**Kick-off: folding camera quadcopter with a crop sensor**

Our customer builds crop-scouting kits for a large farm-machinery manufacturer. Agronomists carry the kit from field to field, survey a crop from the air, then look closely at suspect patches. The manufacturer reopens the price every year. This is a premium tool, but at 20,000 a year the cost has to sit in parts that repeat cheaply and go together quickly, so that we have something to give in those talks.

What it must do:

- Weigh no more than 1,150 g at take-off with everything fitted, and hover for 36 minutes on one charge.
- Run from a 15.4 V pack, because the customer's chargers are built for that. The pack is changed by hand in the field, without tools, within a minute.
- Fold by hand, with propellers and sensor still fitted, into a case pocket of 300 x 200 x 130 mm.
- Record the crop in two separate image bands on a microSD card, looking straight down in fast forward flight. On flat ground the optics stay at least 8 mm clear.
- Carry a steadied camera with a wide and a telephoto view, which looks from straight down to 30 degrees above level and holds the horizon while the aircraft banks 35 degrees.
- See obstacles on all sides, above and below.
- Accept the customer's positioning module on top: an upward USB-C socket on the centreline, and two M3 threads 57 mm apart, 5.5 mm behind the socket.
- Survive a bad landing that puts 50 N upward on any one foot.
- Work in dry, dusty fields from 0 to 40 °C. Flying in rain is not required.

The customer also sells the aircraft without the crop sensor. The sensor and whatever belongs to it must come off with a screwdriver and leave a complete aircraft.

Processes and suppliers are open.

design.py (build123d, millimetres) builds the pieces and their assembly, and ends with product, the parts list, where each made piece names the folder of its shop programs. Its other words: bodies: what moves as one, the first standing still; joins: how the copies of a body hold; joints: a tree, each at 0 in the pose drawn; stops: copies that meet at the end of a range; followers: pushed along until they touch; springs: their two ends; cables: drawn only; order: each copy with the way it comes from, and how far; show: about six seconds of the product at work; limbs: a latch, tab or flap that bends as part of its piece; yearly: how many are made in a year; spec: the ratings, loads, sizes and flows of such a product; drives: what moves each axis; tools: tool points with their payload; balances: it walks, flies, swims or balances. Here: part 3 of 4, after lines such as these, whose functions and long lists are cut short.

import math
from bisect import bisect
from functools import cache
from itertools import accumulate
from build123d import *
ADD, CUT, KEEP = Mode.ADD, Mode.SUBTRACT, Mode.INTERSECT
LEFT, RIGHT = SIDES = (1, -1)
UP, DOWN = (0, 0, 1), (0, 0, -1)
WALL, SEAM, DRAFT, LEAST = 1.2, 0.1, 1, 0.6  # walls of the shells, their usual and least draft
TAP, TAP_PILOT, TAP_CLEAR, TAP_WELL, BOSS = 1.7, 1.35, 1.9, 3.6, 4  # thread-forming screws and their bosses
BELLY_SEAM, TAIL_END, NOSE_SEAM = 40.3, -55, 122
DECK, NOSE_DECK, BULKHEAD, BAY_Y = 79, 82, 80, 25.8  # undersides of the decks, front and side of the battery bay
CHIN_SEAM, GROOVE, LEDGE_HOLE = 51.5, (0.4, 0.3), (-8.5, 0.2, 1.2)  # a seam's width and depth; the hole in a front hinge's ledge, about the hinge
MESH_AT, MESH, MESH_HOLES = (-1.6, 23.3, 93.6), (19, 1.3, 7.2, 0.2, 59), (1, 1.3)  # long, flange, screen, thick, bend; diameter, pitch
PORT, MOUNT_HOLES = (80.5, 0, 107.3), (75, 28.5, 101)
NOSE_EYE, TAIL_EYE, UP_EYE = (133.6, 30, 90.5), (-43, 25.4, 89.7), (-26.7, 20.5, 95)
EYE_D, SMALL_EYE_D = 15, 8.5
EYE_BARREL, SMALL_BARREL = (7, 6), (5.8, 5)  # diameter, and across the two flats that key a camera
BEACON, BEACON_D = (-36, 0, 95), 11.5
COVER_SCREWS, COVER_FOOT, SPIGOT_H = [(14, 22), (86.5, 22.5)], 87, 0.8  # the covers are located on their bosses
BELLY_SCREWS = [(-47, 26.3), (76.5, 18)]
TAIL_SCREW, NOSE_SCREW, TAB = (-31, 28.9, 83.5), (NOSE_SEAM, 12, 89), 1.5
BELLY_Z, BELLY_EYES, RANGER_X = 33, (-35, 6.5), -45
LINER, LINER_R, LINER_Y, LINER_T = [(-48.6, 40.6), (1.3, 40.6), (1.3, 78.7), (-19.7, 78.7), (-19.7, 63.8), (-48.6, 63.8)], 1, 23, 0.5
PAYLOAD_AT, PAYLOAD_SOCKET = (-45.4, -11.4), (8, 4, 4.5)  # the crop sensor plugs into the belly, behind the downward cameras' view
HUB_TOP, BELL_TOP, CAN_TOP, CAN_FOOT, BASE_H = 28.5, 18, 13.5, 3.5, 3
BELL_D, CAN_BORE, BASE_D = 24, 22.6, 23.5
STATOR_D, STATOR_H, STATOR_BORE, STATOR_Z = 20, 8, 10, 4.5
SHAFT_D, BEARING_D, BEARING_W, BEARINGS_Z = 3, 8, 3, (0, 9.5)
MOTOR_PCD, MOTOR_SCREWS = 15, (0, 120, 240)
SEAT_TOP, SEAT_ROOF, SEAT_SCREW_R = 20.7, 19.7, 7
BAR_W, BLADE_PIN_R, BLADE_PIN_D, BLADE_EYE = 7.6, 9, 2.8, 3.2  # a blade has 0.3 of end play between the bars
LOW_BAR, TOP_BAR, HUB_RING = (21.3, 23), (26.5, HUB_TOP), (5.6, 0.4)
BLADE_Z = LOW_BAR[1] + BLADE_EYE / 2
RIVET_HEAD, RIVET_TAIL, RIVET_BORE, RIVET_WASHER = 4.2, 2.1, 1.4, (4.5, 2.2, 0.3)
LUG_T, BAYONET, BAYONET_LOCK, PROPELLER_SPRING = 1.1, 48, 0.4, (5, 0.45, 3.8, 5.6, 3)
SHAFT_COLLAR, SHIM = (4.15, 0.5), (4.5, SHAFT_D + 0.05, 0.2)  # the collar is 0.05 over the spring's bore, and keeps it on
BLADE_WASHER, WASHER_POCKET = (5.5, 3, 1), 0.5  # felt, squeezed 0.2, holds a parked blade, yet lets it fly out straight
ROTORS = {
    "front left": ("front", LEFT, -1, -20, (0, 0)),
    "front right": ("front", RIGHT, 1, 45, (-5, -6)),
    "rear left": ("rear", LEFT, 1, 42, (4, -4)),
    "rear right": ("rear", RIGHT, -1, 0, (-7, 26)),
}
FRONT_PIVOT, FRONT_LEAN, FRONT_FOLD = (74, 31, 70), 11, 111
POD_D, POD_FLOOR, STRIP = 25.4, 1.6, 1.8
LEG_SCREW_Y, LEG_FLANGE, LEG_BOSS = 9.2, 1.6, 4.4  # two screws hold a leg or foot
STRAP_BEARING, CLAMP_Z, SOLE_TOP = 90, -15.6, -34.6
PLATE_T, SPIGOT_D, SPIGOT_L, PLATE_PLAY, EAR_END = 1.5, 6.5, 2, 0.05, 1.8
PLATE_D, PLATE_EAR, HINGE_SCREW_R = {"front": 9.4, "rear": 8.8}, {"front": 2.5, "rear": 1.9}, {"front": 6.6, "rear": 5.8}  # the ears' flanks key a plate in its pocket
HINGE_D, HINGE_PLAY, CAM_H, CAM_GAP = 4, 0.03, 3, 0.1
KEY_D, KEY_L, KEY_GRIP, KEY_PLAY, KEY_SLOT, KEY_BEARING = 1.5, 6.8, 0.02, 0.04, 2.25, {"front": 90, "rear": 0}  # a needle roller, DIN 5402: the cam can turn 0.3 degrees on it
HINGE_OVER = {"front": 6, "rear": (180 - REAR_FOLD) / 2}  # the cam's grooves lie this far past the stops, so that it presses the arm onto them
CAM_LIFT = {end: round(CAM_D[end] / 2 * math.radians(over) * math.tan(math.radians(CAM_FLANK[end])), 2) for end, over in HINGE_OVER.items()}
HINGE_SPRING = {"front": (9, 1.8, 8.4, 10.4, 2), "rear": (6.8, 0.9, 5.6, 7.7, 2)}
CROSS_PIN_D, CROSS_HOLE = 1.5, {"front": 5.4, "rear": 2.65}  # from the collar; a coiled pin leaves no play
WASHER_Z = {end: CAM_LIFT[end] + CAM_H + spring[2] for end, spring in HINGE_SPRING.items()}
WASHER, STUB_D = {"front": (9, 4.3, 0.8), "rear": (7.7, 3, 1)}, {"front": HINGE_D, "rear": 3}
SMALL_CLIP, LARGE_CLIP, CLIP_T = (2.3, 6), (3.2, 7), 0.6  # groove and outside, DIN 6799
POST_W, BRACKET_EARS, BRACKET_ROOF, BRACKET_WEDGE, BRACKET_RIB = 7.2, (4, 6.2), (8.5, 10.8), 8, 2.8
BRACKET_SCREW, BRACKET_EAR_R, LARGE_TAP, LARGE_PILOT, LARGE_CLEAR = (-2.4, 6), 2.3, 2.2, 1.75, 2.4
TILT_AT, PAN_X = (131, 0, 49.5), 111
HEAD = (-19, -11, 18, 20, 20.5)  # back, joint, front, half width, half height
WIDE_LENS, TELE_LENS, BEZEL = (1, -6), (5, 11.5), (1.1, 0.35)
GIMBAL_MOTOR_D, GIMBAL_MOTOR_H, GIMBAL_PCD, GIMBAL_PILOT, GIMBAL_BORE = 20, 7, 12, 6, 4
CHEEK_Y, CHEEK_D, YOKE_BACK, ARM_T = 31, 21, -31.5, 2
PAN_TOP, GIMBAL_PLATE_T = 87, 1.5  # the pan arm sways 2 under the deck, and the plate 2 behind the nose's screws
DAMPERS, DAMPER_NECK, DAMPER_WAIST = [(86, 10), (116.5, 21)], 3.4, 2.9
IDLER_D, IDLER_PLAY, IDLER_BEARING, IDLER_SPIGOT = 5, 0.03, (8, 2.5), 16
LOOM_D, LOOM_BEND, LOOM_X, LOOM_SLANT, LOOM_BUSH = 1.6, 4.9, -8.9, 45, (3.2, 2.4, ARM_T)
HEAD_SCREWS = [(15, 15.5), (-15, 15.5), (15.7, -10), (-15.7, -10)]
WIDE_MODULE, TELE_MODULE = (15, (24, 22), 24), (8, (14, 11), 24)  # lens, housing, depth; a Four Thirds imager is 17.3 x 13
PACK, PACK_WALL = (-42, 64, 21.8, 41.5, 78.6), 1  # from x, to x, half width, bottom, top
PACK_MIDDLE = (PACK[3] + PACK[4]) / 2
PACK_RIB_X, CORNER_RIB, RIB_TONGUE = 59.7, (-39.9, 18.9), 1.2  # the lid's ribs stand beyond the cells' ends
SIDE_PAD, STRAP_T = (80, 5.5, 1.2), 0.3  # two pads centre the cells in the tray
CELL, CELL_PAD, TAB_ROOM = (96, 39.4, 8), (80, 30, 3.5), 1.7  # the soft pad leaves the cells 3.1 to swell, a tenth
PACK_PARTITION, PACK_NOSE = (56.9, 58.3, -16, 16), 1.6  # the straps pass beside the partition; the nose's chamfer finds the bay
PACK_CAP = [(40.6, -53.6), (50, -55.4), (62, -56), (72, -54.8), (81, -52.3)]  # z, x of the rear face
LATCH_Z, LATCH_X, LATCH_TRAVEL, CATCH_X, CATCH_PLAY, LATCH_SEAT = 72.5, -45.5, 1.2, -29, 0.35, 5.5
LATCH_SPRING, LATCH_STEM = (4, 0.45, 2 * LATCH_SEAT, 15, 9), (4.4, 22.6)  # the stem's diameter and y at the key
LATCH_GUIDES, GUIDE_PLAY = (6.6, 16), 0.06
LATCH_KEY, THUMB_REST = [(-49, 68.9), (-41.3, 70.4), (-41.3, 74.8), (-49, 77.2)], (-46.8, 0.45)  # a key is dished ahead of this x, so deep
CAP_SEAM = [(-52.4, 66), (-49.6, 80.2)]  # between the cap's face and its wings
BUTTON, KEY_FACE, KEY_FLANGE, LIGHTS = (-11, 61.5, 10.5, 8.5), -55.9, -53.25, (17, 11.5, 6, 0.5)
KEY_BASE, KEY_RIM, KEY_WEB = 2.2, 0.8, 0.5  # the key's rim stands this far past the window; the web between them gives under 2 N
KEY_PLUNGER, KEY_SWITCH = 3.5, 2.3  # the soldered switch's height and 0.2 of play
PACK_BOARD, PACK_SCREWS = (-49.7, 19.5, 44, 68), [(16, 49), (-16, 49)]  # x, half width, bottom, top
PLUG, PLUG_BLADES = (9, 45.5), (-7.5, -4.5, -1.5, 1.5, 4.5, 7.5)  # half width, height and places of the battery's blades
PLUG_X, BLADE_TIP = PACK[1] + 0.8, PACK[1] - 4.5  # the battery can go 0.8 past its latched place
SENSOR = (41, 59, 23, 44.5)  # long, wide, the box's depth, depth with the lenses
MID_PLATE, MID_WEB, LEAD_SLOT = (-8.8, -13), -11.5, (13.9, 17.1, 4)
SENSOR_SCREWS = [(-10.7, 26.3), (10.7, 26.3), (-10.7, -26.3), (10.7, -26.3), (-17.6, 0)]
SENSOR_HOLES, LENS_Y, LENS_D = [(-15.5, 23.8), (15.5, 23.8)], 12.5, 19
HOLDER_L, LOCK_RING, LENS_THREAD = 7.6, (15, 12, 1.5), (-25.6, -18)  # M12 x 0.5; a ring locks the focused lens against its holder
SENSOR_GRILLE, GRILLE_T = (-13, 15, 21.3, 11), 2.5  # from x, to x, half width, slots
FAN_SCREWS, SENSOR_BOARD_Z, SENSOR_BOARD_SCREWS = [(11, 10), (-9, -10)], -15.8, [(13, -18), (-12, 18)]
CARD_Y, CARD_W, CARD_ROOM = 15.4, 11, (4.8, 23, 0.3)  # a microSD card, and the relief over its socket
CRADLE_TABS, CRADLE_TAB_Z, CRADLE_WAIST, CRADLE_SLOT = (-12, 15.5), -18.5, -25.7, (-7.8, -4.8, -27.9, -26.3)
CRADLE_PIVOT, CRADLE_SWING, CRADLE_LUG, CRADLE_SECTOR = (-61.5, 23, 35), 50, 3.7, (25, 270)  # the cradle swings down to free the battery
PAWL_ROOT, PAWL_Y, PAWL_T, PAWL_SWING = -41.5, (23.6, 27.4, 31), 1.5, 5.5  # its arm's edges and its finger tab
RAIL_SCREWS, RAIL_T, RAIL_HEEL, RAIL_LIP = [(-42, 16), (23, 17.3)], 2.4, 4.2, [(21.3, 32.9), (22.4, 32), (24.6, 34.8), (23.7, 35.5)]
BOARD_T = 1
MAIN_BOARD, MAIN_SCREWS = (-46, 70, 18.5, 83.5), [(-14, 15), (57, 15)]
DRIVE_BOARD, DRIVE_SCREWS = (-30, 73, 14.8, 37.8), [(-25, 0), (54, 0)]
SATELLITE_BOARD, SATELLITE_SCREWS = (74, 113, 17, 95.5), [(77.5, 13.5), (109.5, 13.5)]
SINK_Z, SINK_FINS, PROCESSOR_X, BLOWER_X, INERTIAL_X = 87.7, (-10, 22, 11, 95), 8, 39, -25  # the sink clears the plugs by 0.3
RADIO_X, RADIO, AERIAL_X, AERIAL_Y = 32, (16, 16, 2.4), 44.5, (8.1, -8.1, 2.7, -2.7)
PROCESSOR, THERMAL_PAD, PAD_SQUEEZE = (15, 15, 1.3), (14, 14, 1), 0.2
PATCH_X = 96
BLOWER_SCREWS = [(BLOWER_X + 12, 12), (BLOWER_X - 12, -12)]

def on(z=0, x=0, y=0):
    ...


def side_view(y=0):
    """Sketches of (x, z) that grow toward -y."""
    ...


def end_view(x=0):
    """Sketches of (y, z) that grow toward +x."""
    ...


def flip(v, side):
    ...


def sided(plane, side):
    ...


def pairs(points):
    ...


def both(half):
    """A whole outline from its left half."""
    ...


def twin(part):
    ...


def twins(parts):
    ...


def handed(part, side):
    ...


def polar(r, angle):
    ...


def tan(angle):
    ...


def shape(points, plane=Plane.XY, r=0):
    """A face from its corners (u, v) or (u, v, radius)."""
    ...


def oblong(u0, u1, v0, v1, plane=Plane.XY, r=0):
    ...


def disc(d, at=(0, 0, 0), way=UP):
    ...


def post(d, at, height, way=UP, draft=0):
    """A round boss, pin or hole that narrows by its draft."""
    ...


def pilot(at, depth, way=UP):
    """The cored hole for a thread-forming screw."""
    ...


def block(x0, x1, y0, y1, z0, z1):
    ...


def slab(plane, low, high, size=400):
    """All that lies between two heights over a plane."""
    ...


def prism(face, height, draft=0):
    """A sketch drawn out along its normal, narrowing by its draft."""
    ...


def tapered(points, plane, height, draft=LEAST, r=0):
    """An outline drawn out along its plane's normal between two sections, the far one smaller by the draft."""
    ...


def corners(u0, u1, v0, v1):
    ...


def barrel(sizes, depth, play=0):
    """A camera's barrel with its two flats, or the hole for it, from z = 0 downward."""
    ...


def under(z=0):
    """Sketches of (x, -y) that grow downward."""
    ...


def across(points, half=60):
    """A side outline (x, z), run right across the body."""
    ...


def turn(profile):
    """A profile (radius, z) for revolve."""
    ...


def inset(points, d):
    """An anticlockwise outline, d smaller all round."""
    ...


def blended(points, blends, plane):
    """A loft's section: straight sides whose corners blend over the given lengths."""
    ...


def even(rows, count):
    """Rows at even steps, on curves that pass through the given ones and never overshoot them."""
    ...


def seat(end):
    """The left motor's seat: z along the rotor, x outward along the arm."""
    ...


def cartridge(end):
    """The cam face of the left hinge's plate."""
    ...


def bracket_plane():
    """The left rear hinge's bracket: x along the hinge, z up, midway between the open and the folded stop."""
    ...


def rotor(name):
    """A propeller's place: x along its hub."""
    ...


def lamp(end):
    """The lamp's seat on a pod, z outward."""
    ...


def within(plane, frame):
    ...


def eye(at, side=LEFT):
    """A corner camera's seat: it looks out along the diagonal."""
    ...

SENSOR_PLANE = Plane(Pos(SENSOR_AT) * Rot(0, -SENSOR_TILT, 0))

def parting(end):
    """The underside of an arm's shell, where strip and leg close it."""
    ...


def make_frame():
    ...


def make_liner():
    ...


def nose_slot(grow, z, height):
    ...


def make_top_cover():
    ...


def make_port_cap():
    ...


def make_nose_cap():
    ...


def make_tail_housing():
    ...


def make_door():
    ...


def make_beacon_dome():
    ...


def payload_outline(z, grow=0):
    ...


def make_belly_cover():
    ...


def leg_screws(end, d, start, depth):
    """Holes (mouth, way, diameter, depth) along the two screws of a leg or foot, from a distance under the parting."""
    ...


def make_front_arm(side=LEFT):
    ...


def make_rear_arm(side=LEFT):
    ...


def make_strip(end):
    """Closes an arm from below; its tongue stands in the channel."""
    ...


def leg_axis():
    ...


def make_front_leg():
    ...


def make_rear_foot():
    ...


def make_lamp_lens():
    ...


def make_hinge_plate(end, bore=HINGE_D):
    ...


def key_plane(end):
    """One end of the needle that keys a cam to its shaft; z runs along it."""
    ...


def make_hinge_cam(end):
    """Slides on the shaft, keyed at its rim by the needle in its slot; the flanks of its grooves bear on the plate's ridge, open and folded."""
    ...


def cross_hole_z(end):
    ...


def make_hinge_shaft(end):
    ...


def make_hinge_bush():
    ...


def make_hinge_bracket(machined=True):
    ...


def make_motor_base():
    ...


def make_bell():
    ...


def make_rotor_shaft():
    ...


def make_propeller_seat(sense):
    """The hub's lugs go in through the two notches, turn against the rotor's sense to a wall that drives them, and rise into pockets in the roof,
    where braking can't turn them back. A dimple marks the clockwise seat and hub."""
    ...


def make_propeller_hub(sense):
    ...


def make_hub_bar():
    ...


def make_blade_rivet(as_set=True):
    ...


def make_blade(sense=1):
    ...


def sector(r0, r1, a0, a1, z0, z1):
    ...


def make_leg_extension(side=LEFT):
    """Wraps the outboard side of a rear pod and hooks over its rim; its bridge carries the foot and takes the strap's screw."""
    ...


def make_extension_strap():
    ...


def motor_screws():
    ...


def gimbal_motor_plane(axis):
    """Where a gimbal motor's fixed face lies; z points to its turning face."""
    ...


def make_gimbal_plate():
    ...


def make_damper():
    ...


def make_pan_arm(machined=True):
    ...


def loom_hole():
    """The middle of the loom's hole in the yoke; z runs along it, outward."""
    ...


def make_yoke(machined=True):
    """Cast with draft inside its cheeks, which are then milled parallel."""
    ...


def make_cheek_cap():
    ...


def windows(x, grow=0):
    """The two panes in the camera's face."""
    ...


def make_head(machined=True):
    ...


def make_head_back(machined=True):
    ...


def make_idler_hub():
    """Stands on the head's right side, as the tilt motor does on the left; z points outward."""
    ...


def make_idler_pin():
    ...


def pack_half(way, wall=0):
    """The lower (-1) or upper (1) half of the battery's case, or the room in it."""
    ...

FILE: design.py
def socket_window():
    return block(PACK[1] - 3, PACK[1] + 12, -PLUG[0] - 0.3, PLUG[0] + 0.3, PLUG[1] - 1.8, PLUG[1] + 1.8)


def pack_notch():
    """The cells' leads pass here to the board in the cap."""
    return block(PACK[0] - 2, PACK[0] + 2, -9, 9, PACK_MIDDLE - 2.5, PACK_MIDDLE + 2.5)


def guide_radius(y):
    """The room for a latch's stem, pressed in, at one of its guides."""
    return LATCH_STEM[0] / 2 - (LATCH_STEM[1] - LATCH_TRAVEL - y) * tan(LEAST) + GUIDE_PLAY


def latch_fork(y):
    r, tip = guide_radius(y), LATCH_X + 1.6
    fork = [(-56, LATCH_Z - 4), (tip, LATCH_Z - 3.8), (tip, LATCH_Z - r - 0.02), (LATCH_X - r, LATCH_Z - r + 0.02)]
    return across([*fork, *((x, 2 * LATCH_Z - z) for x, z in fork[::-1])]) & tapered(corners(y - 0.7, y + 0.7, 60, 90), end_view(-56), 15)


def make_pack_case(way):
    with BuildPart() as case:
        add(pack_half(way))
        add(pack_half(way, PACK_WALL), mode=CUT)
        if way < 0:
            add(socket_window(), mode=CUT)
            # The partition takes the plug's push off the cells
            add(tapered(corners(*PACK_PARTITION), on(PACK[3]), PACK_MIDDLE - PACK[3] - 1) & pack_half(way, PACK_WALL / 2))
        else:
            # Four ribs reach into the tray and locate the lid for welding: two ahead of the cells, and two in the corners behind them
            (x, y), inner, tip = CORNER_RIB, PACK[2] - PACK_WALL, PACK_MIDDLE - RIB_TONGUE
            ribs = [tapered(corners(*span, PACK[2]), on(PACK[4]), tip - PACK[4]) for span in ((PACK_RIB_X - 0.7, PACK_RIB_X + 0.7, inner - 1.4), (PACK[0], x, y))]
            tongues = prism(oblong(PACK[0] + PACK_WALL + 0.05, PACK[1] - PACK_WALL, 0.05 - inner, inner - 0.05, under(PACK_MIDDLE), 1.45), RIB_TONGUE, 6)
            add(twins(rib & (pack_half(way, PACK_WALL / 2) + tongues) for rib in ribs))
            # Four more, on its rear wall, close the forks in which the latches slide
            add(twins(tapered(corners(LATCH_X + guide_radius(y) - 0.13, PACK[0] + 0.8, y - 0.7, y + 0.7), on(PACK_MIDDLE), LATCH_Z + 2 - PACK_MIDDLE) for y in LATCH_GUIDES))
        add(pack_notch(), mode=CUT)
    return case.part


def cap_body(wall=0):
    """The battery's rear cap without its wings, or the room in it."""
    faces = []
    for z, x in even(PACK_CAP, 9):
        half = [(PACK[0] + 2 * wall, 22.4 - wall), (x + 1.2 + wall, 22.1 - wall)]
        faces.append(blended([(x - 0.7 + wall, 0), *((u, -v) for u, v in half[::-1]), *half], (14, 2, 0, 0, 2), on(z)))
    low, high = PACK_CAP[0][0] + 0.05 + wall, PACK_CAP[-1][0] - 0.05 - wall
    return Solid.make_loft(faces) & across([(-60, low + 0.3), (-38, low), (-38, high), (-60, high - 0.3)])


def cap_wings():
    plan = both([(-54, 20.5), (-38.5, 27.4), (-33, 27.4)])
    side = [(-56, 65.6), (-39, 67.2), (-34.4, 73), (-38.1, 76.75), (-50, 80.95), (-56, 80.95)]
    return prism(shape(plan, on(60)), 25) & tapered(side, side_view(19), -9)


def cap_shoulder():
    """Cut away for the tail housing's foot."""
    return tapered([(-50, 80.95), (-38, 76.75), (-38, 85), (-50, 85)], side_view(17.5), -10, -LEAST)


def cap_room():
    height = across([(-52, 68.2), (-30, 67.95), (-30, 78.4), (-52, 78.15)]).fuse(*twin(block(-49.6, -29, 17.5, 30, 77, 84)))
    wings = prism(shape(both([(-51, 19.9), (-38.5, 25.5), (-30, 25.7)]), on(60)), 25) & height
    return [cap_body(WALL), wings, prism(shape(both([(PACK[0], 22.5), (-39.7, 25), (-30, 25.2)]), on(60)), 25)]


def latch_windows(gap=0.1):
    return twin(prism(shape(inset(LATCH_KEY, -gap), side_view(40), 1.2 + gap), 20))


def make_pack_cap():
    x, _, _, _ = PACK_BOARD
    y, z, wide, high = BUTTON
    with BuildPart() as cap:
        add(cap_body())
        add(twin(cap_wings()))
        seam = prism(shape([*CAP_SEAM, *((u - GROOVE[0], w) for u, w in CAP_SEAM[::-1])], side_view(23)), 0.85 + GROOVE[1])
        add([*cap_room(), *twins([cap_shoulder(), seam])], mode=CUT)
        # Bosses for the board, two forks for each latch, and a rib that is welded to the lid
        inside = [*(post(BOSS + 0.2, (x, v, w), 8, (-1, 0, 0), -DRAFT) for v, w in PACK_SCREWS),
                  *twins(latch_fork(v) for v in LATCH_GUIDES),
                  tapered(corners(-16.7, 16.7, PACK[4] - 2.6, PACK[4] - 1), end_view(-56), PACK[0] + 56)]
        add(Compound(inside) & cap_body(WALL / 2))
        add([*latch_windows(), *(pilot((x, v, w), 4, (-1, 0, 0)) for v, w in PACK_SCREWS)], mode=CUT)
        extrude([oblong(y - wide / 2, y + wide / 2, z - high / 2, z + high / 2, end_view(-58), 2),
                 *(oblong(v - 0.55, v + 0.55, z - 1.6, z + 1.6, end_view(-58), 0.3) for v in LIGHTS)], amount=5, mode=CUT)
    return cap.part


LATCH_SLOPE = Plane((-54, 20.5, 0), z_dir=(-6.9, 15.5, 0))  # the outside of the cap's left wing


def make_latch(side=LEFT):
    """Key, arm and barb in one; its stem slides in two guides and carries the spring."""
    d, y = LATCH_STEM
    with BuildPart() as latch:
        add(tapered(LATCH_KEY, side_view(19), -9, LEAST, 1.2) & slab(LATCH_SLOPE, -3, 0.7))
        dish = prism(shape(inset(LATCH_KEY, 0.7), side_view(28), 0.6), 9) & block(THUMB_REST[0], 0, 0, 30, 60, 90)
        add(dish & slab(LATCH_SLOPE, 0.7 - THUMB_REST[1], 2), mode=CUT)
        add(block(-48, -42.5, 18, 28, 68.4, 77.8) & slab(LATCH_SLOPE, -3, -1.8))
        arm = [(-43.5, 22.9), (CATCH_X + 5, 22.9), (CATCH_X + 5, 24), (CATCH_X + 0.8, 24.9), (CATCH_X, 24.9), (CATCH_X, 24.05), (-43.5, 24.05)]
        extrude(shape(arm, on(LATCH_Z - 2)), amount=4)
        add([post(d, (LATCH_X, y, LATCH_Z), y - LATCH_SEAT, (0, -1, 0), LEAST), post(2.6, (LATCH_X, LATCH_SEAT, LATCH_Z), 2.4, (0, -1, 0), DRAFT)])
    return handed(latch.part, side)


def make_power_key():
    """It hangs by a thin web in a rim that stands on the board, clear of all parts; its plunger presses the switch."""
    (y, z, wide, high), x = BUTTON, PACK_BOARD[0]

    def outline(grow, at):
        return oblong(y - wide / 2 - grow, y + wide / 2 + grow, z - high / 2 - grow, z + high / 2 + grow, end_view(at), 2 + grow)
    with BuildPart() as key:
        extrude(outline(KEY_BASE, KEY_FLANGE), amount=x - KEY_FLANGE)
        extrude(outline(KEY_BASE - KEY_RIM, KEY_FLANGE + KEY_WEB), amount=x - KEY_FLANGE, mode=CUT)
        extrude(outline(-0.15, KEY_FACE), amount=KEY_FLANGE - KEY_FACE)
        extrude(disc(KEY_PLUNGER, (KEY_FLANGE, y, z), (1, 0, 0)), amount=x - KEY_SWITCH - KEY_FLANGE, taper=5)
    return key.part


# Crop sensor


def sensor_outline(plane, shrink=0):
    return oblong(shrink - SENSOR[0] / 2, SENSOR[0] / 2 - shrink, shrink - SENSOR[1] / 2, SENSOR[1] / 2 - shrink, plane, 3.5 - shrink)


def grille_outline(z, grow=0, front=0):
    x0, x1, half, _ = SENSOR_GRILLE
    return oblong(x0 - grow, x1 + grow + front, -half - grow, half + grow, on(z), 4 + grow)


def sensor_top_recesses():
    return [*(post(3.5, (x, y, -1.5), 2) for x, y in SENSOR_SCREWS), *(post(2.1, (x, y, -4), 5, draft=-DRAFT) for x, y in pairs(SENSOR_HOLES)),
            tapered(corners(14, 30, -16.5, 16.5), on(-5), 6, -DRAFT)]


def make_sensor_top():
    joint = MID_PLATE[0]
    with BuildPart() as cover:
        extrude(sensor_outline(on(joint)), amount=-joint, taper=DRAFT)
        fillet(cover.edges().group_by(Axis.Z)[-1], 0.8)
        extrude(sensor_outline(on(joint), 1.3), amount=-joint - 1.3, taper=DRAFT, mode=CUT)
        extrude([disc(5, (x, y, -1), DOWN) for x, y in SENSOR_SCREWS], amount=-joint - 1, taper=DRAFT)
        extrude([disc(4.2, (x, y, -1), DOWN) for x, y in pairs(SENSOR_HOLES)], amount=4, taper=DRAFT)
        extrude(grille_outline(-GRILLE_T, 0.1), amount=3, mode=CUT)
        add([*sensor_top_recesses(), *(post(TAP_CLEAR + 0.2, (x, y, joint), 9, draft=LEAST) for x, y in SENSOR_SCREWS)], mode=CUT)
    return cover.part


def make_sensor_grille():
    x0, x1, half, count = SENSOR_GRILLE
    pitch = (x1 - x0 - 2) / count
    with BuildPart() as grille:
        extrude(grille_outline(-GRILLE_T), amount=GRILLE_T)
        add(twin(block(-6, 6, half - 1, half + 1.3, -GRILLE_T, -1.3)))
        extrude([oblong(x - 0.6, x + 0.6, 1.6 - half + 1.8 * (k in (0, count - 1)), half - 1.6 - 1.8 * (k in (0, count - 1)), on(-GRILLE_T), 0.5)
                 for k, x in enumerate(x0 + 1 + pitch * (i + 0.5) for i in range(count))], amount=GRILLE_T, mode=CUT)
        add([prism(oblong(x - 1.5, x + 1.5, side * (half - 1.4), side * (half - 0.1), under(-GRILLE_T)), -GRILLE_T - MID_WEB, 0.8) for x in (-6, 8) for side in SIDES])
    return grille.part


def lead_slot(z, grow=0):
    x0, x1, half = LEAD_SLOT
    return oblong(x0 - grow, x1 + grow, -half - grow, half + grow, on(z), 1 + grow)


def make_lead_grip():
    """Squeezed into the mid-plate's slot; its slit pinches the leads, off the metal's edge."""
    middle, low = sum(LEAD_SLOT[:2]) / 2, MID_PLATE[1]
    with BuildPart() as grip:
        extrude(lead_slot(low, 0.2), amount=MID_WEB - low)
        extrude(lead_slot(MID_WEB, 0.7), amount=1)
        extrude(oblong(middle - 0.5, middle + 0.5, -3.1, 3.1, on(low), 0.4), amount=3, mode=CUT)
    return grip.part


def mid_plate_holes():
    return [((x, y, MID_PLATE[0]), DOWN, 1.6) for x, y in FAN_SCREWS] + [((x, y, SENSOR_BOARD_Z + BOARD_T), UP, 1.6) for x, y in SENSOR_BOARD_SCREWS]


def card_room():
    x0, x1, deep = CARD_ROOM
    return tapered(corners(x0, x1, CARD_Y - CARD_W / 2 - 1.3, CARD_Y + CARD_W / 2 + 1.3), on(MID_PLATE[1]), deep, 4, 1)


def make_mid_plate(tapped=True):
    top, low = MID_PLATE
    long, wide = SENSOR[0] / 2, SENSOR[1] / 2
    with BuildPart() as plate:
        extrude(sensor_outline(on(low)), amount=top - low, taper=1.5)
        extrude(sensor_outline(under(top), 2.4), amount=top - MID_WEB, taper=4, mode=CUT)
        extrude([disc(5.4, (x, y, MID_WEB)) for x, y in SENSOR_SCREWS] + [disc(4.6, (x, y, MID_WEB)) for x, y in FAN_SCREWS], amount=top - MID_WEB, taper=4)
        extrude([disc(4.6, (x, y, low), DOWN) for x, y in SENSOR_BOARD_SCREWS], amount=low - SENSOR_BOARD_Z - BOARD_T, taper=4)
        extrude([oblong(-6, 8, y - 0.7, y + 0.7, on(MID_WEB)) for y in (-15, -10, -5, 0, 5, 10, 15)], amount=2.2, taper=4)
        # Fins round the rim
        notch = lambda u: [(u - 0.75, 0.1), (u - 0.45, -0.9), (u + 0.45, -0.9), (u + 0.75, 0.1)]
        grooves = [[(side * (long + d), u) for u, d in notch(k * 2.8)] for k in range(-8, 9) for side in SIDES]
        grooves += [[(u, side * (wide + d)) for u, d in notch(k * 2.8)] for k in range(-5, 6) for side in SIDES]
        extrude([shape(groove, on(low)) for groove in grooves], amount=top - low, taper=-1.5, mode=CUT)
        extrude([*(disc(2.5, (x, y, low)) for x, y in SENSOR_SCREWS), lead_slot(low)], amount=top - low, taper=-2, mode=CUT)
        add(card_room(), mode=CUT)
        if tapped:
            add([post(d, at, 6.2, way) for at, way, d in mid_plate_holes()], mode=CUT)
    return plate.part


def card_slot():
    """A notch in the rim, deep enough for a fingernail under the card."""
    return tapered(corners(18, 23, CARD_Y - CARD_W / 2 - 0.7, CARD_Y + CARD_W / 2 + 0.7), on(MID_PLATE[1]), -3.2, 3)


def make_sensor_bottom():
    joint, low, wide = MID_PLATE[1], -SENSOR[2], SENSOR[1] / 2
    with BuildPart() as cover:
        extrude(sensor_outline(under(joint)), amount=joint - low, taper=DRAFT)
        fillet(cover.edges().group_by(Axis.Z)[0], 0.8)
        extrude(sensor_outline(under(joint), 1.3), amount=joint - low - 1.3, taper=DRAFT, mode=CUT)
        extrude([disc(4.4, (x, y, low + 1)) for x, y in SENSOR_SCREWS], amount=joint - low - 1, taper=DRAFT)
        extrude([oblong(x - 1.9, x + 1.9, side * (wide - 4.6), side * (wide - 0.6), on(low + 1)) for x in CRADLE_TABS for side in SIDES], amount=5.4, taper=DRAFT)
        add([*(pilot((x, y, joint), 4.5, DOWN) for x, y in SENSOR_SCREWS), *twin(post(14.4, (0, LENS_Y, low), 2)), card_slot(),
             *(hole for x in CRADLE_TABS for hole in twin(pilot((x, wide, CRADLE_TAB_Z), 5, (0, -1, 0))))], mode=CUT)
    return cover.part


def fan_of(r0, r1, a0, a1, y0, y1):
    """A sector about the y axis."""
    return side_view(y1) * sector(r0, r1, a0, a1, 0, y1 - y0)


def cradle_lug():
    """The cradle's pivot, as the sensor sees it."""
    return within(Plane(Pos(CRADLE_PIVOT)), SENSOR_PLANE)


def lug_slab():
    """The thickness of the cradle's left lug."""
    y = CRADLE_PIVOT[1]
    return tapered(corners(0, 50, y, y + 3.4), on(-SENSOR[2] - 0.5), -20)


def make_cradle():
    wide, floor, (x, y, z) = SENSOR[1] / 2, -SENSOR[2] - 0.05, cradle_lug().origin
    rail = [(wide + 0.1, -20.6), (wide + 5, -21.2, 1), (wide + 5.2, CRADLE_WAIST), (wide + 4.9, -28, 3), (wide + 3.3, -30.5), (wide + 2.3, -30.5),
            (wide + 2.2, floor - 1.8),
            (wide - 3, floor - 1.7), (wide - 3, floor), (wide + 0.05, floor)]
    lug = [prism(shape([(18.3, floor - 1), (24.3, floor - 1), (x + 5, z + 3.8), (x, z), (x - 6.25, z - 0.3)], side_view(y + 4)), 5),
           cradle_lug() * fan_of(3, 6.3, *CRADLE_SECTOR, -1, 4), post(2 * CRADLE_LUG, (x, y - 1, z), 5, (0, 1, 0))]
    with BuildPart() as cradle:
        add([*twin(prism(shape(rail, end_view(-21)), 47)), block(18, 26, -wide - 2, wide + 2, floor - 2.6, floor)])
        add(tapered(corners(-20, 24.5, -40, 40), on(CRADLE_WAIST), 9) + tapered(corners(-20, 24.5, -40, 40), on(CRADLE_WAIST), -9), mode=KEEP)
        for u in CRADLE_TABS:
            tab = prism(shape([(u - 4.5, -21.5), (u + 4.5, -21.5), (u + 3, -15.8, 2), (u - 3, -15.8, 2)], side_view(wide + 3)), 3)
            add(twin(tab & tapered(corners(-30, 30, wide + 0.07, wide + 2.23), on(-21.5), 7)))
        # Two lugs; their sectors' ends are the stops
        add(twin(lug[0].fuse(*lug[1:]) & lug_slab()))
        add(twins(cradle_holes()), mode=CUT)
    return cradle.part


def cradle_holes():
    x, y, z = cradle_lug().origin
    return [post(3.2, (x, y - 1, z), 20, (0, 1, 0), -LEAST), post(6.4, (x, y + 4, z), 20, (0, 1, 0)),
            *(post(TAP_CLEAR, (u, SENSOR[1] / 2, CRADLE_TAB_Z), 15, (0, 1, 0)) for u in CRADLE_TABS),
            tapered(corners(*CRADLE_SLOT), side_view(SENSOR[1] / 2 + 2), -13, -LEAST, 0.6)]


def rail_lug_slab():
    """All that lies outside the inner face of the belly rail's left lug."""
    return tapered(corners(-90, -45, CRADLE_PIVOT[1] - 3.55, 60), on(BELLY_Z - RAIL_T - 10), 40, LEAST).translate((0, -0.1, 0))


def make_belly_rail():
    x, y, z = CRADLE_PIVOT
    low, heel, (a0, a1) = BELLY_Z - RAIL_T, BELLY_Z - RAIL_HEEL, CRADLE_SECTOR
    stop = (a1 + CRADLE_SWING - 360, a0)
    lug = [prism(shape([(x, z + 3), (x, z - 3.4), (-56, heel), (-52.3, heel), (-52.3, BELLY_Z), (-53.4, z + 1.5)], side_view(y - 0.4)), 4),
           post(2 * CRADLE_LUG, (x, y - 0.4, z), 4, (0, -1, 0)),
           Pos(CRADLE_PIVOT) * fan_of(3, 6.3, *stop, -4.4, -0.4), Pos(CRADLE_PIVOT) * fan_of(CRADLE_LUG + 0.3, 6.3, *stop, -0.4, 2.5)]
    with BuildPart() as rail:
        extrude(shape(both([(-54.5, 22.5, 2), (-44, 25, 2), (-30, 22.5, 2), (27, 22.5, 2)]), on(heel)), amount=RAIL_HEEL)
        # It is thick only at its two heels, which carry the sensor's overhang
        add([across([(-38, heel), (-24, low), (30, low), (30, heel)]), block(-60, 30, -13, 13, heel, low)], mode=CUT)
        extrude(oblong(-50, 30, -13, 13, on(low), 2), amount=RAIL_T, mode=CUT)
        add([block(-56, PAWL_ROOT, PAWL_Y[0] - 1, 30, heel, BELLY_Z), prism(payload_outline(heel, 0.6), RAIL_HEEL)], mode=CUT)
        # A springy pawl stands before the left lug's sector and locks the cradle up; pressed down, it rides on the sector
        inner, outer, tab = PAWL_Y
        extrude(shape([(x + 0.05, inner), (PAWL_ROOT, inner), (PAWL_ROOT, outer), (x + 8, outer), (x + 5, tab, 1), (x + 0.05, tab, 1)], on(heel)), amount=PAWL_T)
        extrude(shape([(PAWL_ROOT, inner - 2), (PAWL_ROOT + 5, inner - 2), (PAWL_ROOT + 2.5, outer), (PAWL_ROOT, outer)], on(heel)), amount=RAIL_HEEL - 1.5)
        add(twins([prism(shape(RAIL_LIP, end_view(-16)), 42), lug[0].fuse(*lug[1:]) & rail_lug_slab()]))
        add([*twin(post(3.2, (x, y - 5, z), 6, (0, 1, 0), -LEAST)), *(post(TAP_CLEAR + 0.2, (u, v, heel), RAIL_HEEL) for u, v in pairs(RAIL_SCREWS))], mode=CUT)
    return rail.part


# Boards and cooling


def board(x0, x1, half, holes, d=2):
    with BuildPart() as part:
        extrude(oblong(x0, x1, -half, half, r=1.5), amount=BOARD_T)
        extrude([disc(d, (x, y, 0)) for x, y in holes], amount=BOARD_T, mode=CUT)
    return part.part


BOARDS = {  # from x, to x, half width, holes
    "main": (*MAIN_BOARD[:3], pairs(MAIN_SCREWS)),
    "drive": (*DRIVE_BOARD[:3], DRIVE_SCREWS),
    "satellite": (*SATELLITE_BOARD[:3], pairs(SATELLITE_SCREWS)),
    "pack": (*PACK_BOARD[2:], PACK_BOARD[1], [(z, y) for y, z in PACK_SCREWS]),
    "sensor": (-15, 18, 22.5, SENSOR_BOARD_SCREWS),
}


def make_board(name):
    return board(*BOARDS[name])


def make_heat_sink(tapped=True):
    x0, x1, count, top = SINK_FINS
    (back, y), (front, _) = MAIN_SCREWS
    foot, base = MAIN_BOARD[3] + BOARD_T, SINK_Z + 1.3
    with BuildPart() as sink:
        extrude(oblong(back - 3, front + 3, -y - 3, y + 3, on(SINK_Z), 3), amount=1.3)
        extrude([disc(5.6, (u, v, SINK_Z), DOWN) for u, v in pairs(MAIN_SCREWS)], amount=SINK_Z - foot, taper=4)
        pad = foot + PROCESSOR[2] + THERMAL_PAD[2] - PAD_SQUEEZE
        extrude(oblong(PROCESSOR_X - 7.5, PROCESSOR_X + 7.5, -7.5, 7.5, under(SINK_Z), 1), amount=SINK_Z - pad, taper=4)
        extrude([disc(4.4, (u, v, base)) for u, v in BLOWER_SCREWS], amount=1.2, taper=4)
        extrude([oblong(x0, x1, v - 0.75, v + 0.75, on(base)) for v in (3.1 * (k - (count - 1) / 2) for k in range(count))], amount=top - base, taper=2)
        extrude([disc(TAP_WELL + 0.1, (u, v, base), DOWN) for u, v in pairs(MAIN_SCREWS)], amount=base - foot - 1.6, taper=4, mode=CUT)
        extrude([disc(2.5, (u, v, foot)) for u, v in pairs(MAIN_SCREWS)], amount=3, mode=CUT)
        if tapped:
            extrude([disc(1.6, (u, v, SINK_Z)) for u, v in BLOWER_SCREWS], amount=3, mode=CUT)
    return sink.part


# Bought parts


def make_screw(d, length, tapping=False):
    head, high = (1.9 * d, 0.83 * d) if tapping else (min(2 * d, 5.6), 0.8 * d)
    tip = [(0.1 * d, -length), (d / 2, 0.8 * d - length)] if tapping else [(0.38 * d, -length), (d / 2, 0.12 * d - length)]
    with BuildPart() as screw:
        revolve(turn([(0, -length), *tip, (d / 2, 0), (head / 2, 0), (head / 2, high, 0.4 * high), (0, high)]), Axis.Z)
        for angle in (0, 90):
            add(across([(-0.3 * head, high), (-0.1 * head, 0.4 * high), (0.1 * head, 0.4 * high), (0.3 * head, high)], 0.1 * d).rotate(Axis.Z, angle), mode=CUT)
    return screw.part


def make_ring(outer, bore, height, z=0):
    with BuildPart() as ring:
        extrude(disc(outer, (0, 0, z)), amount=height)
        if bore:
            extrude(disc(bore, (0, 0, z)), amount=height, mode=CUT)
    return ring.part


def make_spring(outer, wire, fitted, *_):
    return make_ring(outer, outer - 2 * wire, fitted)


def make_payload_socket():
    long, wide, high = PAYLOAD_SOCKET
    with BuildPart() as socket:
        add(make_box(long, wide, high, 0.5))
        extrude(oblong(-long / 2, long / 2, -wide / 2 - 0.6, wide / 2 + 0.6, on(WALL)), amount=0.8)
        extrude(oblong(0.6 - long / 2, long / 2 - 0.6, 0.6 - wide / 2, wide / 2 - 0.6), amount=1, mode=CUT)
    return socket.part


def make_vent_mesh():
    """Its flange sticks under the pads of a shoulder's two vents, and its screen hangs across them."""
    (long, flange, wide, thick, bend), (d, pitch) = MESH, MESH_HOLES
    screen = Plane(Rot(-bend, 0, 0))
    with BuildPart() as mesh:
        extrude([oblong(-long / 2, long / 2, -flange, 0), oblong(-long / 2, long / 2, 0, wide, screen)], amount=-thick)
        with BuildSketch(screen) as holes:
            with Locations((0, wide / 2)), HexLocations(pitch / 2, 15, 4):
                Circle(d / 2)
        extrude(holes.sketch, amount=-thick, mode=CUT)
    return mesh.part


def make_intake_foam():
    """Sticks under the pad of the nose's slots."""
    with BuildPart() as foam:
        add(nose_slot(0.9, 96, 3))
    return foam.part


def make_clip(groove, outer):
    with BuildPart() as clip:
        add(make_ring(outer, groove, CLIP_T))
        extrude(shape(both([(0, 0.41 * groove), (outer / 2 + 0.2, 0.22 * outer)])), amount=CLIP_T, mode=CUT)
    return clip.part


def make_nut():
    with BuildPart() as nut:
        extrude(shape([polar(3.175, 60 * k) for k in range(6)]), amount=2.8)
        extrude(disc(5.2, (0, 0, 2.8)), amount=1.2)
        extrude(disc(3), amount=4, mode=CUT)
    return nut.part


def make_stator():
    with BuildPart() as stator:
        add(make_ring(STATOR_BORE + 2.4, STATOR_BORE, STATOR_H, STATOR_Z))
        teeth = [sector(8.9, STATOR_D / 2, -12, 12, STATOR_Z, STATOR_Z + STATOR_H), block(5.9, 9, -1.3, 1.3, STATOR_Z - 1.1, STATOR_Z + STATOR_H + 1.1)]
        add([part.rotate(Axis.Z, 30 * k) for part in teeth for k in range(12)])
    return stator.part


def make_magnet_ring():
    with BuildPart() as ring:
        add(make_ring(BELL_D, CAN_BORE, CAN_TOP - CAN_FOOT, CAN_FOOT))
        add([sector(STATOR_D / 2 + 0.2, CAN_BORE / 2 + 0.1, a - 10.5, a + 10.5, STATOR_Z, STATOR_Z + STATOR_H) for a in (360 / 14 * k for k in range(14))])
    return ring.part


def make_gimbal_motor(turning):
    """The fixed half stands on z = 0; the turning half is a cup over it."""
    r, h, pilot, bore = GIMBAL_MOTOR_D / 2, GIMBAL_MOTOR_H, GIMBAL_PILOT / 2, GIMBAL_BORE / 2
    fixed = [(bore, -1), (pilot, -1), (pilot, 0), (r, 0), (r, 2.3), (8.2, 2.3), (8.2, 4.2), (bore, 4.2)]
    cup = [(bore, h + 1), (pilot, h + 1), (pilot, h), (r, h), (r, 2.5), (8.25, 2.5), (8.25, 4.22), (bore, 4.22)]
    with BuildPart() as half:
        revolve(turn(cup if turning else fixed), Axis.Z)
        extrude([disc(1.6, (x, y, (h - 2.6) * turning)) for x, y in motor_screws()], amount=2.6 + 0.4 * (not turning), mode=CUT)
    return half.part


def make_fisheye():
    with BuildPart() as camera:
        revolve(turn([(0, 0), (EYE_D / 2, 0), (EYE_D / 2, 1.4, 0.4), (6.3, 1.4), (6.1, 0.9), (5.3, 0.9), (5.2, 1.9), (4.6, 1.9), (2.6, 3.2, 5), (0, 3.2)]), Axis.Z)
        add(barrel(EYE_BARREL, 6))
    return camera.part


def make_small_camera():
    with BuildPart() as camera:
        revolve(turn([(0, 0), (SMALL_EYE_D / 2, 0), (SMALL_EYE_D / 2, 1.4), (3.4, 1.4), (3.3, 1.2), (0, 1.2)]), Axis.Z)
        add(barrel(SMALL_BARREL, 4.5))
    return camera.part


def make_camera_module(lens, body, deep):
    """A lens barrel with its imager's housing behind; z looks out, z = 0 bears on the head's front wall."""
    with BuildPart() as module:
        extrude(oblong(-body[0] / 2, body[0] / 2, -body[1] / 2, body[1] / 2, under(), 2), amount=deep)
        extrude(disc(lens), amount=1.1)
        extrude(disc(lens - 2, (0, 0, 1.1), DOWN), amount=0.8, taper=50, mode=CUT)
    return module.part


def make_pane(k):
    with BuildPart() as pane:
        extrude(windows(HEAD[2] - 0.7)[k], amount=0.6)
    return pane.part


def make_box(long, wide, high, r=0):
    with BuildPart() as part:
        extrude(oblong(-long / 2, long / 2, -wide / 2, wide / 2, r=r), amount=high)
    return part.part


def make_fan(side, high, pitch, outlet):
    """A flat fan or blower with two screw ears; its wheel shows in the inlet."""
    with BuildPart() as fan:
        add(make_box(side, side, high, 2))
        for way in SIDES:
            add([post(1.8, (way * pitch / 2, way * pitch / 2, 0), high), post(4.4, (way * pitch / 2, way * pitch / 2, 2), high)], mode=CUT)
        add([sector(side / 5, side / 2 - 2.5, a, a + 32, 1 if outlet else 0, high) for a in range(0, 360, 40)], mode=CUT)
        if outlet:
            add(block(-side / 2, -side / 4, -8, 10, 1, high - 1), mode=CUT)
    return fan.part


def make_crop_lens():
    low, (start, end) = -SENSOR[3], LENS_THREAD
    rings = [p for z in (low + 2, low + 4.2) for p in ((LENS_D / 2, z), (LENS_D / 2 - 0.4, z), (LENS_D / 2 - 0.4, z + 0.6), (LENS_D / 2, z + 0.6))]
    with BuildPart() as lens:
        revolve(turn([(0, low + 0.8), (7, low + 1.4), (8, low), (LENS_D / 2, low), *rings, (LENS_D / 2, low + 8), (7, low + 11), (7, start), (6, start), (6, end),
                      (0, end)]), Axis.Z)
    return lens.part


def make_imager():
    with BuildPart() as holder:
        extrude(oblong(-8, 8, -8, 8, under(SENSOR_BOARD_Z), 1), amount=3)
        extrude(disc(14.2, (0, 0, SENSOR_BOARD_Z), DOWN), amount=HOLDER_L)
        extrude(disc(12, (0, 0, SENSOR_BOARD_Z - 1.5), DOWN), amount=8, mode=CUT)
    return holder.part


def blades_of_plug(play=0, beyond=0):
    return [block(BLADE_TIP - beyond, PLUG_X, y - 0.4 - play, y + 0.4 + play, PLUG[1] - 1.5 - play, PLUG[1] + 1.5 + play) for y in PLUG_BLADES]


def make_battery_plug():
    with BuildPart() as plug:
        add(block(PLUG_X, PLUG_X + 5, -PLUG[0] - 1, PLUG[0] + 1, DRIVE_BOARD[3] + BOARD_T, PLUG[1] + 2.5))
        add(blades_of_plug())
    return plug.part


def make_battery_socket():
    with BuildPart() as socket:
        add(block(PACK_PARTITION[1] + 0.05, PACK[1] - 1.3, -PLUG[0] - 1, PLUG[0] + 1, PACK[3] + PACK_WALL, PLUG[1] + 3.5))
        add(pack_half(-1, PACK_WALL), mode=KEEP)
        add(blades_of_plug(0.02, PLUG_X - PACK[1]), mode=CUT)
    return socket.part


def make_usb_socket(high):
    with BuildPart() as socket:
        add(make_box(8.9, 3.2, high, 1.4))
        extrude(oblong(-4.15, 4.15, -1.3, 1.3, under(high), 1.2), amount=6.2, mode=CUT)
        extrude(oblong(-3.3, 3.3, -0.35, 0.35, on(high - 6.2)), amount=4.5)
    return socket.part


def make_ranger():
    with BuildPart() as module:
        add(make_box(6.5, 17, 3.5, 0.5))
        extrude(oblong(-1.9, 1.9, -6.9, 6.9, under(), 1), amount=1)
    return module.part


# Places


def pair(place):
    """A place on the left, and its mirror image."""
    return [sided(Plane(place) if isinstance(place, Location) else place, side).location for side in SIDES]


def facing(at, out):
    """A screw's place: its head looks this way."""
    return Plane(at, z_dir=out).location


def shaft_place(end):
    return cartridge(end).location * Rot(0, 0, 180 - FRONT_FOLD / 2 if end == "front" else HINGE_OVER[end])


ENDS = ("front", "rear")
SEATS = [place for end in ENDS for place in pair(seat(end))]
HUBS, SENSES = [rotor(name).location for name in ROTORS], [row[2] for row in ROTORS.values()]
BELLS = [hub * Rot(0, 0, row[2] * BAYONET) for hub, row in zip(HUBS, ROTORS.values())]
PINS = [hub * Rot(0, 0, 180 * k) * Pos(BLADE_PIN_R, 0, 0) for hub in HUBS for k in (0, 1)]
BLADES = [(pin * Pos(0, 0, BLADE_Z) * Rot(0, 0, lag), row[2]) for pin, (row, lag) in zip(PINS, ((row, lag) for row in ROTORS.values() for lag in row[4]))]
PLATES = [place for end in ENDS for place in pair(cartridge(end))]
SHAFTS = [place for end in ENDS for place in pair(shaft_place(end))]
HINGE_WASHERS = [place * Pos(0, 0, WASHER_Z[end]) for end in ENDS for place in pair(shaft_place(end))]
BRACKETS = pair(bracket_plane())
LINERS = [Plane((0, side * LINER_Y + LINER_T * (side == RIGHT), DECK), x_dir=(1, 0, 0), z_dir=(0, -1, -side * tan(LEAST))).location for side in SIDES]
LAMPS = [place for end in ENDS for place in pair(seat(end).location * lamp(end).location)]
STRAPS = pair(seat("rear").location * Rot(0, 0, STRAP_BEARING))
GIMBAL = [gimbal_motor_plane(axis).location for axis in ("pan", "roll", "tilt")]
CAMERA, SENSOR_PLACE = Pos(TILT_AT), SENSOR_PLANE.location
IDLER = CAMERA * Plane((0, -HEAD[3], 0), x_dir=(1, 0, 0), z_dir=(0, -1, 0)).location
HEAD_WALL = HEAD[2] - 1.6 * WALL
MAIN_TOP, PACK_FLOOR = MAIN_BOARD[3] + BOARD_T, PACK[3] + PACK_WALL

CELL_X = PACK[0] + PACK_WALL + TAB_ROOM + CELL[0] / 2
HOLDER_END = SENSOR_BOARD_Z - HOLDER_L

if __name__ == "__main__":
    tapping = {length: make_screw(TAP, length, True) for length in (4.5, 5, 6, 8, 10, 15)}
    m16, m2, m3 = make_screw(1.6, 4), make_screw(2, 4), make_screw(3, 12)
    clip, fisheye, small_camera, lens, led = make_clip(*SMALL_CLIP), make_fisheye(), make_small_camera(), make_lamp_lens(), make_box(5, 2.8, 0.9)
    base, stator, magnets, bell, shaft = make_motor_base(), make_stator(), make_magnet_ring(), make_bell(), make_rotor_shaft()
    outer, inner = make_ring(BEARING_D, 4.64, BEARING_W), make_ring(4.6, SHAFT_D, BEARING_W)
    prop_seats, hubs = ({sense: make(sense) for sense in SIDES} for make in (make_propeller_seat, make_propeller_hub))
    hub_bar, rivet, prop_spring = make_hub_bar(), make_blade_rivet(), make_spring(*PROPELLER_SPRING)
    hinge_springs, washer, bush = {end: make_spring(*HINGE_SPRING[end]) for end in ENDS}, make_ring(*WASHER["front"]), make_hinge_bush()
    plates, cams, shafts, strips = ({end: make(end) for end in ENDS} for make in (make_hinge_plate, make_hinge_cam, make_hinge_shaft, make_strip))
    bracket, bracket_screw, large_clip, liner = make_hinge_bracket(), make_screw(LARGE_TAP, 10, True), make_clip(*LARGE_CLIP), make_liner()
    side_pad, lock_ring = make_box(*SIDE_PAD), make_ring(*LOCK_RING, -LOCK_RING[2])
    front_arm, rear_arm, front_leg, rear_foot = make_front_arm(), make_rear_arm(), make_front_leg(), make_rear_foot()
    extension, strap = make_leg_extension(), make_extension_strap()
    damper, cheek_cap, fixed_half, turning_half = make_damper(), make_cheek_cap(), make_gimbal_motor(False), make_gimbal_motor(True)
    cell, imager, crop_lens, nut, blades = make_box(*CELL, 1), make_imager(), make_crop_lens(), make_nut(), {sense: make_blade(sense) for sense in SIDES}
    dipole, antenna, pin, insert, wave_washer = make_ring(4, 0, 24), make_box(40, 3.6, 0.6), make_ring(CROSS_PIN_D, 0.9, 10), make_ring(4, 3, 4, -4), make_ring(7, 3.2, 0.5)
    blade_washer, rivet_washer, shim, key = make_ring(*BLADE_WASHER), make_ring(*RIVET_WASHER), make_ring(*SHIM), make_ring(KEY_D, 0, KEY_L)
    mesh, (px, py, pz) = make_vent_mesh(), CRADLE_PIVOT
    assembly = Compound(children=[
        Pos() * make_frame(),  # Frame-1
        *[place * liner for place in LINERS],  # Bay liner
        Pos() * make_top_cover(),  # Top cover-1
        Pos() * make_belly_cover(),  # Belly cover-1
        Pos() * make_nose_cap(),  # Nose cap-1
        Pos() * make_tail_housing(),  # Tail housing-1
        Pos() * make_door(),  # Data door-1
        Pos() * make_port_cap(),  # Port cap-1
        Pos(BEACON) * Pos(0, 0, 1) * make_beacon_dome(),  # Beacon dome-1
        Pos(BEACON) * make_ring(8.6, 0, 1.6),  # Beacon lamp-1
        *[eye(at, side).location * fisheye for at in (NOSE_EYE, TAIL_EYE) for side in SIDES],  # Fisheye camera
        *[place * small_camera for place in pair(Pos(UP_EYE)) + pair(facing((*BELLY_EYES, BELLY_Z + 1.5), DOWN))],  # Vision camera
        Pos(RANGER_X, 0, BELLY_Z + WALL) * make_ranger(),  # Rangefinder-1
        Pos(*PAYLOAD_AT, BELLY_Z) * make_payload_socket(),  # Payload socket-1
        *[place * insert for place in pair(Pos(MOUNT_HOLES))],  # Accessory insert
        *[Pos(flip(MESH_AT, side)) * Rot(0, 0, 90 - 90 * side) * mesh for side in SIDES],  # Vent mesh
        Pos() * make_intake_foam(),  # Intake foam-1
        *[facing((x, y, COVER_FOOT - 1.5), DOWN) * tapping[6] for x, y in pairs(COVER_SCREWS)],  # Cover screw
        *[facing((x, y, BELLY_SEAM - 1.6), DOWN) * tapping[6] for x, y in pairs(BELLY_SCREWS)],  # Belly screw
        *[place * tapping[6] for place in pair(facing(Vector(NOSE_SCREW) - (TAB, 0, 0), (-1, 0, 0)))],  # Nose screw
        *[place * tapping[6] for place in pair(facing(TAIL_SCREW, (0, 1, 0)))],  # Tail screw
        Pos(0, 0, MAIN_BOARD[3]) * make_board("main"),  # Main board-1
        Pos(PROCESSOR_X, 0, MAIN_TOP) * make_box(*PROCESSOR),  # Processor-1
        Pos(PROCESSOR_X, 0, MAIN_TOP + PROCESSOR[2]) * make_box(*THERMAL_PAD),  # Thermal pad-1
        Pos(RADIO_X, 0, MAIN_TOP) * make_box(*RADIO),  # Radio module-1
        Pos(RADIO_X, 0, MAIN_TOP + RADIO[2]) * make_box(*THERMAL_PAD),  # Radio thermal pad-1
        Pos(INERTIAL_X, 0, MAIN_TOP) * make_box(12, 12, 5, 1),  # Inertial module-1
        Pos() * make_heat_sink(),  # Heat sink-1
        *[Pos(x, y, MAIN_TOP + 1.6) * tapping[6] for x, y in pairs(MAIN_SCREWS)],  # Main board screw
        Pos(BLOWER_X, 0, SINK_Z + 2.5) * make_fan(30, 7, 24, True),  # Blower-1
        *[Pos(x, y, SINK_Z + 4.5) * m16 for x, y in BLOWER_SCREWS],  # Blower screw
        Pos(0, 0, DRIVE_BOARD[3]) * make_board("drive"),  # Drive board-1
        Pos() * make_battery_plug(),  # Battery plug-1
        *[Pos(x, y, DRIVE_BOARD[3] + BOARD_T) * tapping[4.5] for x, y in DRIVE_SCREWS],  # Drive board screw
        Pos(0, 0, SATELLITE_BOARD[3]) * make_board("satellite"),  # Satellite board-1
        Pos(PATCH_X, 0, SATELLITE_BOARD[3] + BOARD_T) * make_box(18, 18, 4, 1.5),  # Patch antenna-1
        Pos(PORT[0], 0, SATELLITE_BOARD[3] + BOARD_T) * make_usb_socket(10.5),  # Accessory socket-1
        *[facing((x, y, SATELLITE_BOARD[3]), DOWN) * tapping[5] for x, y in pairs(SATELLITE_SCREWS)],  # Satellite board screw
        SEATS[0] * front_arm,  # Left front arm-1
        SEATS[1] * handed(front_arm, RIGHT),  # Right front arm-1
        SEATS[2] * rear_arm,  # Left rear arm-1
        SEATS[3] * handed(rear_arm, RIGHT),  # Right rear arm-1
        *[place * parting("front").location * strips["front"] for place in SEATS[:2]],  # Front strip
        *[place * parting("rear").location * strips["rear"] for place in SEATS[2:]],  # Rear strip
        *[place * front_leg for place in SEATS[:2]],  # Front leg
        *[place * rear_foot for place in SEATS[2:]],  # Rear foot
        *[place * facing(at, -way) * tapping[5] for k, place in enumerate(SEATS) for at, way, _, _ in leg_screws(ENDS[k // 2], 0, LEG_FLANGE, 0)],  # Leg screw
        *[place * lens for place in LAMPS],  # Lamp lens
        *[place * led for place in LAMPS],  # Arm lamp
        *[place * leg_axis().offset(-2.5).location * dipole for place in SEATS[:2]],  # Leg antenna
        *[place * parting("rear").location * Pos(-75, 0, -0.6) * antenna for place in SEATS[2:]],  # Arm antenna
        *[place * plates["front"] for place in PLATES[:2]],  # Front hinge plate
        *[place * plates["rear"] for place in PLATES[2:]],  # Rear hinge plate
        *[place * bracket for place in BRACKETS],  # Rear hinge bracket
        *[place * facing((x, y, BRACKET_EARS[0]), DOWN) * bracket_screw for place in BRACKETS for x, y in pairs([BRACKET_SCREW])],  # Bracket screw
        *[place * shafts["front"] for place in SHAFTS[:2]],  # Front hinge shaft
        *[place * shafts["rear"] for place in SHAFTS[2:]],  # Rear hinge shaft
        *[place * Pos(0, 0, CAM_LIFT["front"]) * cams["front"] for place in SHAFTS[:2]],  # Front cam
        *[place * Pos(0, 0, CAM_LIFT["rear"]) * cams["rear"] for place in SHAFTS[2:]],  # Rear cam
        *[place * Pos(0, 0, CAM_LIFT["front"] + CAM_H) * hinge_springs["front"] for place in SHAFTS[:2]],  # Front hinge spring
        *[place * Pos(0, 0, CAM_LIFT["rear"] + CAM_H) * hinge_springs["rear"] for place in SHAFTS[2:]],  # Rear hinge spring
        *[place * key_plane(end).location * key for end in ENDS for place in pair(shaft_place(end))],  # Cam key
        *[place * washer for place in HINGE_WASHERS[:2]],  # Hinge washer
        *[place * bush for place in HINGE_WASHERS[2:]],  # Hinge bush
        *[place * Pos(0, 0, WASHER["front"][2]) * large_clip for place in HINGE_WASHERS[:2]],  # Front hinge clip
        *[place * Pos(0, 0, WASHER["rear"][2]) * clip for place in HINGE_WASHERS[2:]],  # Rear hinge clip
        *[place * Pos(way * HINGE_SCREW_R["front"], 0, 0) * tapping[5] for place in PLATES[:2] for way in SIDES],  # Hinge screw
        *[place * facing((way * HINGE_SCREW_R["rear"], 0, -PLATE_T), DOWN) * tapping[5] for place in PLATES[2:] for way in SIDES],  # Hinge screw
        *[place * facing((-5, 0, cross_hole_z("front")), (1, 0, 0)) * pin for place in SHAFTS[:2]],  # Cross pin
        *[place * facing((-POST_W / 2, 0, cross_hole_z("rear")), (1, 0, 0)) * pin for place in SHAFTS[2:]],  # Cross pin
        *[place * base for place in SEATS],  # Motor base
        *[place * stator for place in SEATS],  # Stator
        *[place * Pos(0, 0, z) * outer for place in SEATS for z in BEARINGS_Z],  # Motor bearing outer
        *[place * Pos(0, 0, z) * inner for place in BELLS for z in BEARINGS_Z],  # Motor bearing inner
        *[place * facing((*polar(MOTOR_PCD / 2, a), -POD_FLOOR), DOWN) * m2 for place in SEATS for a in MOTOR_SCREWS],  # Motor screw
        *[place * magnets for place in BELLS],  # Magnet ring
        *[place * bell for place in BELLS],  # Bell
        *[place * shaft for place in BELLS],  # Rotor shaft
        *[place * Pos(0, 0, BEARINGS_Z[0] - SHIM[2]) * shim for place in BELLS],  # Rotor shim
        *[place * Pos(0, 0, BEARINGS_Z[0] - SHIM[2] - CLIP_T) * clip for place in BELLS],  # Rotor clip
        *[place * prop_seats[1] for place, sense in zip(BELLS, SENSES) if sense > 0],  # Anticlockwise propeller seat
        *[place * prop_seats[-1] for place, sense in zip(BELLS, SENSES) if sense < 0],  # Clockwise propeller seat
        *[place * Pos(way * SEAT_SCREW_R, 0, SEAT_TOP - 1.4) * m16 for place in BELLS for way in SIDES],  # Seat screw
        *[place * Pos(0, 0, BELL_TOP) * prop_spring for place in BELLS],  # Propeller spring
        *[place * hubs[1] for place, sense in zip(HUBS, SENSES) if sense > 0],  # Anticlockwise propeller hub
        *[place * hubs[-1] for place, sense in zip(HUBS, SENSES) if sense < 0],  # Clockwise propeller hub
        *[place * hub_bar for place in HUBS],  # Hub bar
        *[place * rivet for place in PINS],  # Blade rivet
        *[place * Pos(0, 0, LOW_BAR[0] + 0.7 - RIVET_WASHER[2]) * rivet_washer for place in PINS],  # Rivet washer
        *[place * Pos(0, 0, TOP_BAR[0] - BLADE_WASHER[2]) * blade_washer for place in PINS],  # Blade washer
        *[place * blades[1] for place, sense in BLADES if sense > 0],  # Anticlockwise blade
        *[place * blades[-1] for place, sense in BLADES if sense < 0],  # Clockwise blade
        SEATS[2] * extension,  # Left leg extension-1
        SEATS[3] * handed(extension, RIGHT),  # Right leg extension-1
        *[place * strap for place in STRAPS],  # Extension strap
        *[place * facing((POD_D / 2 + 1.75, 0, CLAMP_Z), (1, 0, 0)) * tapping[8] for place in STRAPS],  # Strap screw
        Pos(PAN_X, 0, PAN_TOP) * make_gimbal_plate(),  # Gimbal plate-1
        *[Pos(x, y, NOSE_DECK + WALL) * damper for x, y in pairs(DAMPERS)],  # Damper
        *[place * fixed_half for place in GIMBAL],  # Gimbal stator
        *[place * turning_half for place in GIMBAL],  # Gimbal rotor
        *[place * facing((x, y, -t), DOWN) * m16 for place, t in zip(GIMBAL, (GIMBAL_PLATE_T, ARM_T, ARM_T)) for x, y in motor_screws()],  # Gimbal stator screw
        *[place * Pos(x, y, GIMBAL_MOTOR_H + ARM_T) * m16 for place in GIMBAL for x, y in motor_screws()],  # Gimbal rotor screw
        Pos() * make_pan_arm(),  # Pan arm-1
        CAMERA * make_yoke(),  # Yoke-1
        CAMERA * loom_hole().offset(-LOOM_BUSH[2] / 2).location * make_ring(*LOOM_BUSH),  # Cable bush-1
        *[place * cheek_cap for place in pair(CAMERA * facing((0, CHEEK_Y, 0), (0, 1, 0)))],  # Cheek cap
        CAMERA * make_head(),  # Camera head-1
        CAMERA * make_head_back(),  # Camera back-1
        *[CAMERA * facing((HEAD[1] - 1.5, y, z), (-1, 0, 0)) * m16 for y, z in HEAD_SCREWS],  # Camera screw
        CAMERA * end_view(HEAD_WALL).location * Pos(WIDE_LENS) * make_camera_module(*WIDE_MODULE),  # Wide camera-1
        CAMERA * end_view(HEAD_WALL).location * Pos(TELE_LENS) * make_camera_module(*TELE_MODULE),  # Tele camera-1
        CAMERA * make_pane(0),  # Wide window-1
        CAMERA * make_pane(1),  # Tele window-1
        IDLER * make_idler_hub(),  # Idler hub-1
        IDLER * Pos(0, 0, GIMBAL_MOTOR_H - 1.2 - IDLER_BEARING[1]) * make_ring(IDLER_BEARING[0], 6.24, IDLER_BEARING[1]),  # Idler bearing outer-1
        IDLER * Pos(0, 0, GIMBAL_MOTOR_H - 1.2 - IDLER_BEARING[1]) * make_ring(6.2, IDLER_D, IDLER_BEARING[1]),  # Idler bearing inner-1
        IDLER * Pos(0, 0, GIMBAL_MOTOR_H + ARM_T) * make_idler_pin(),  # Idler pin-1
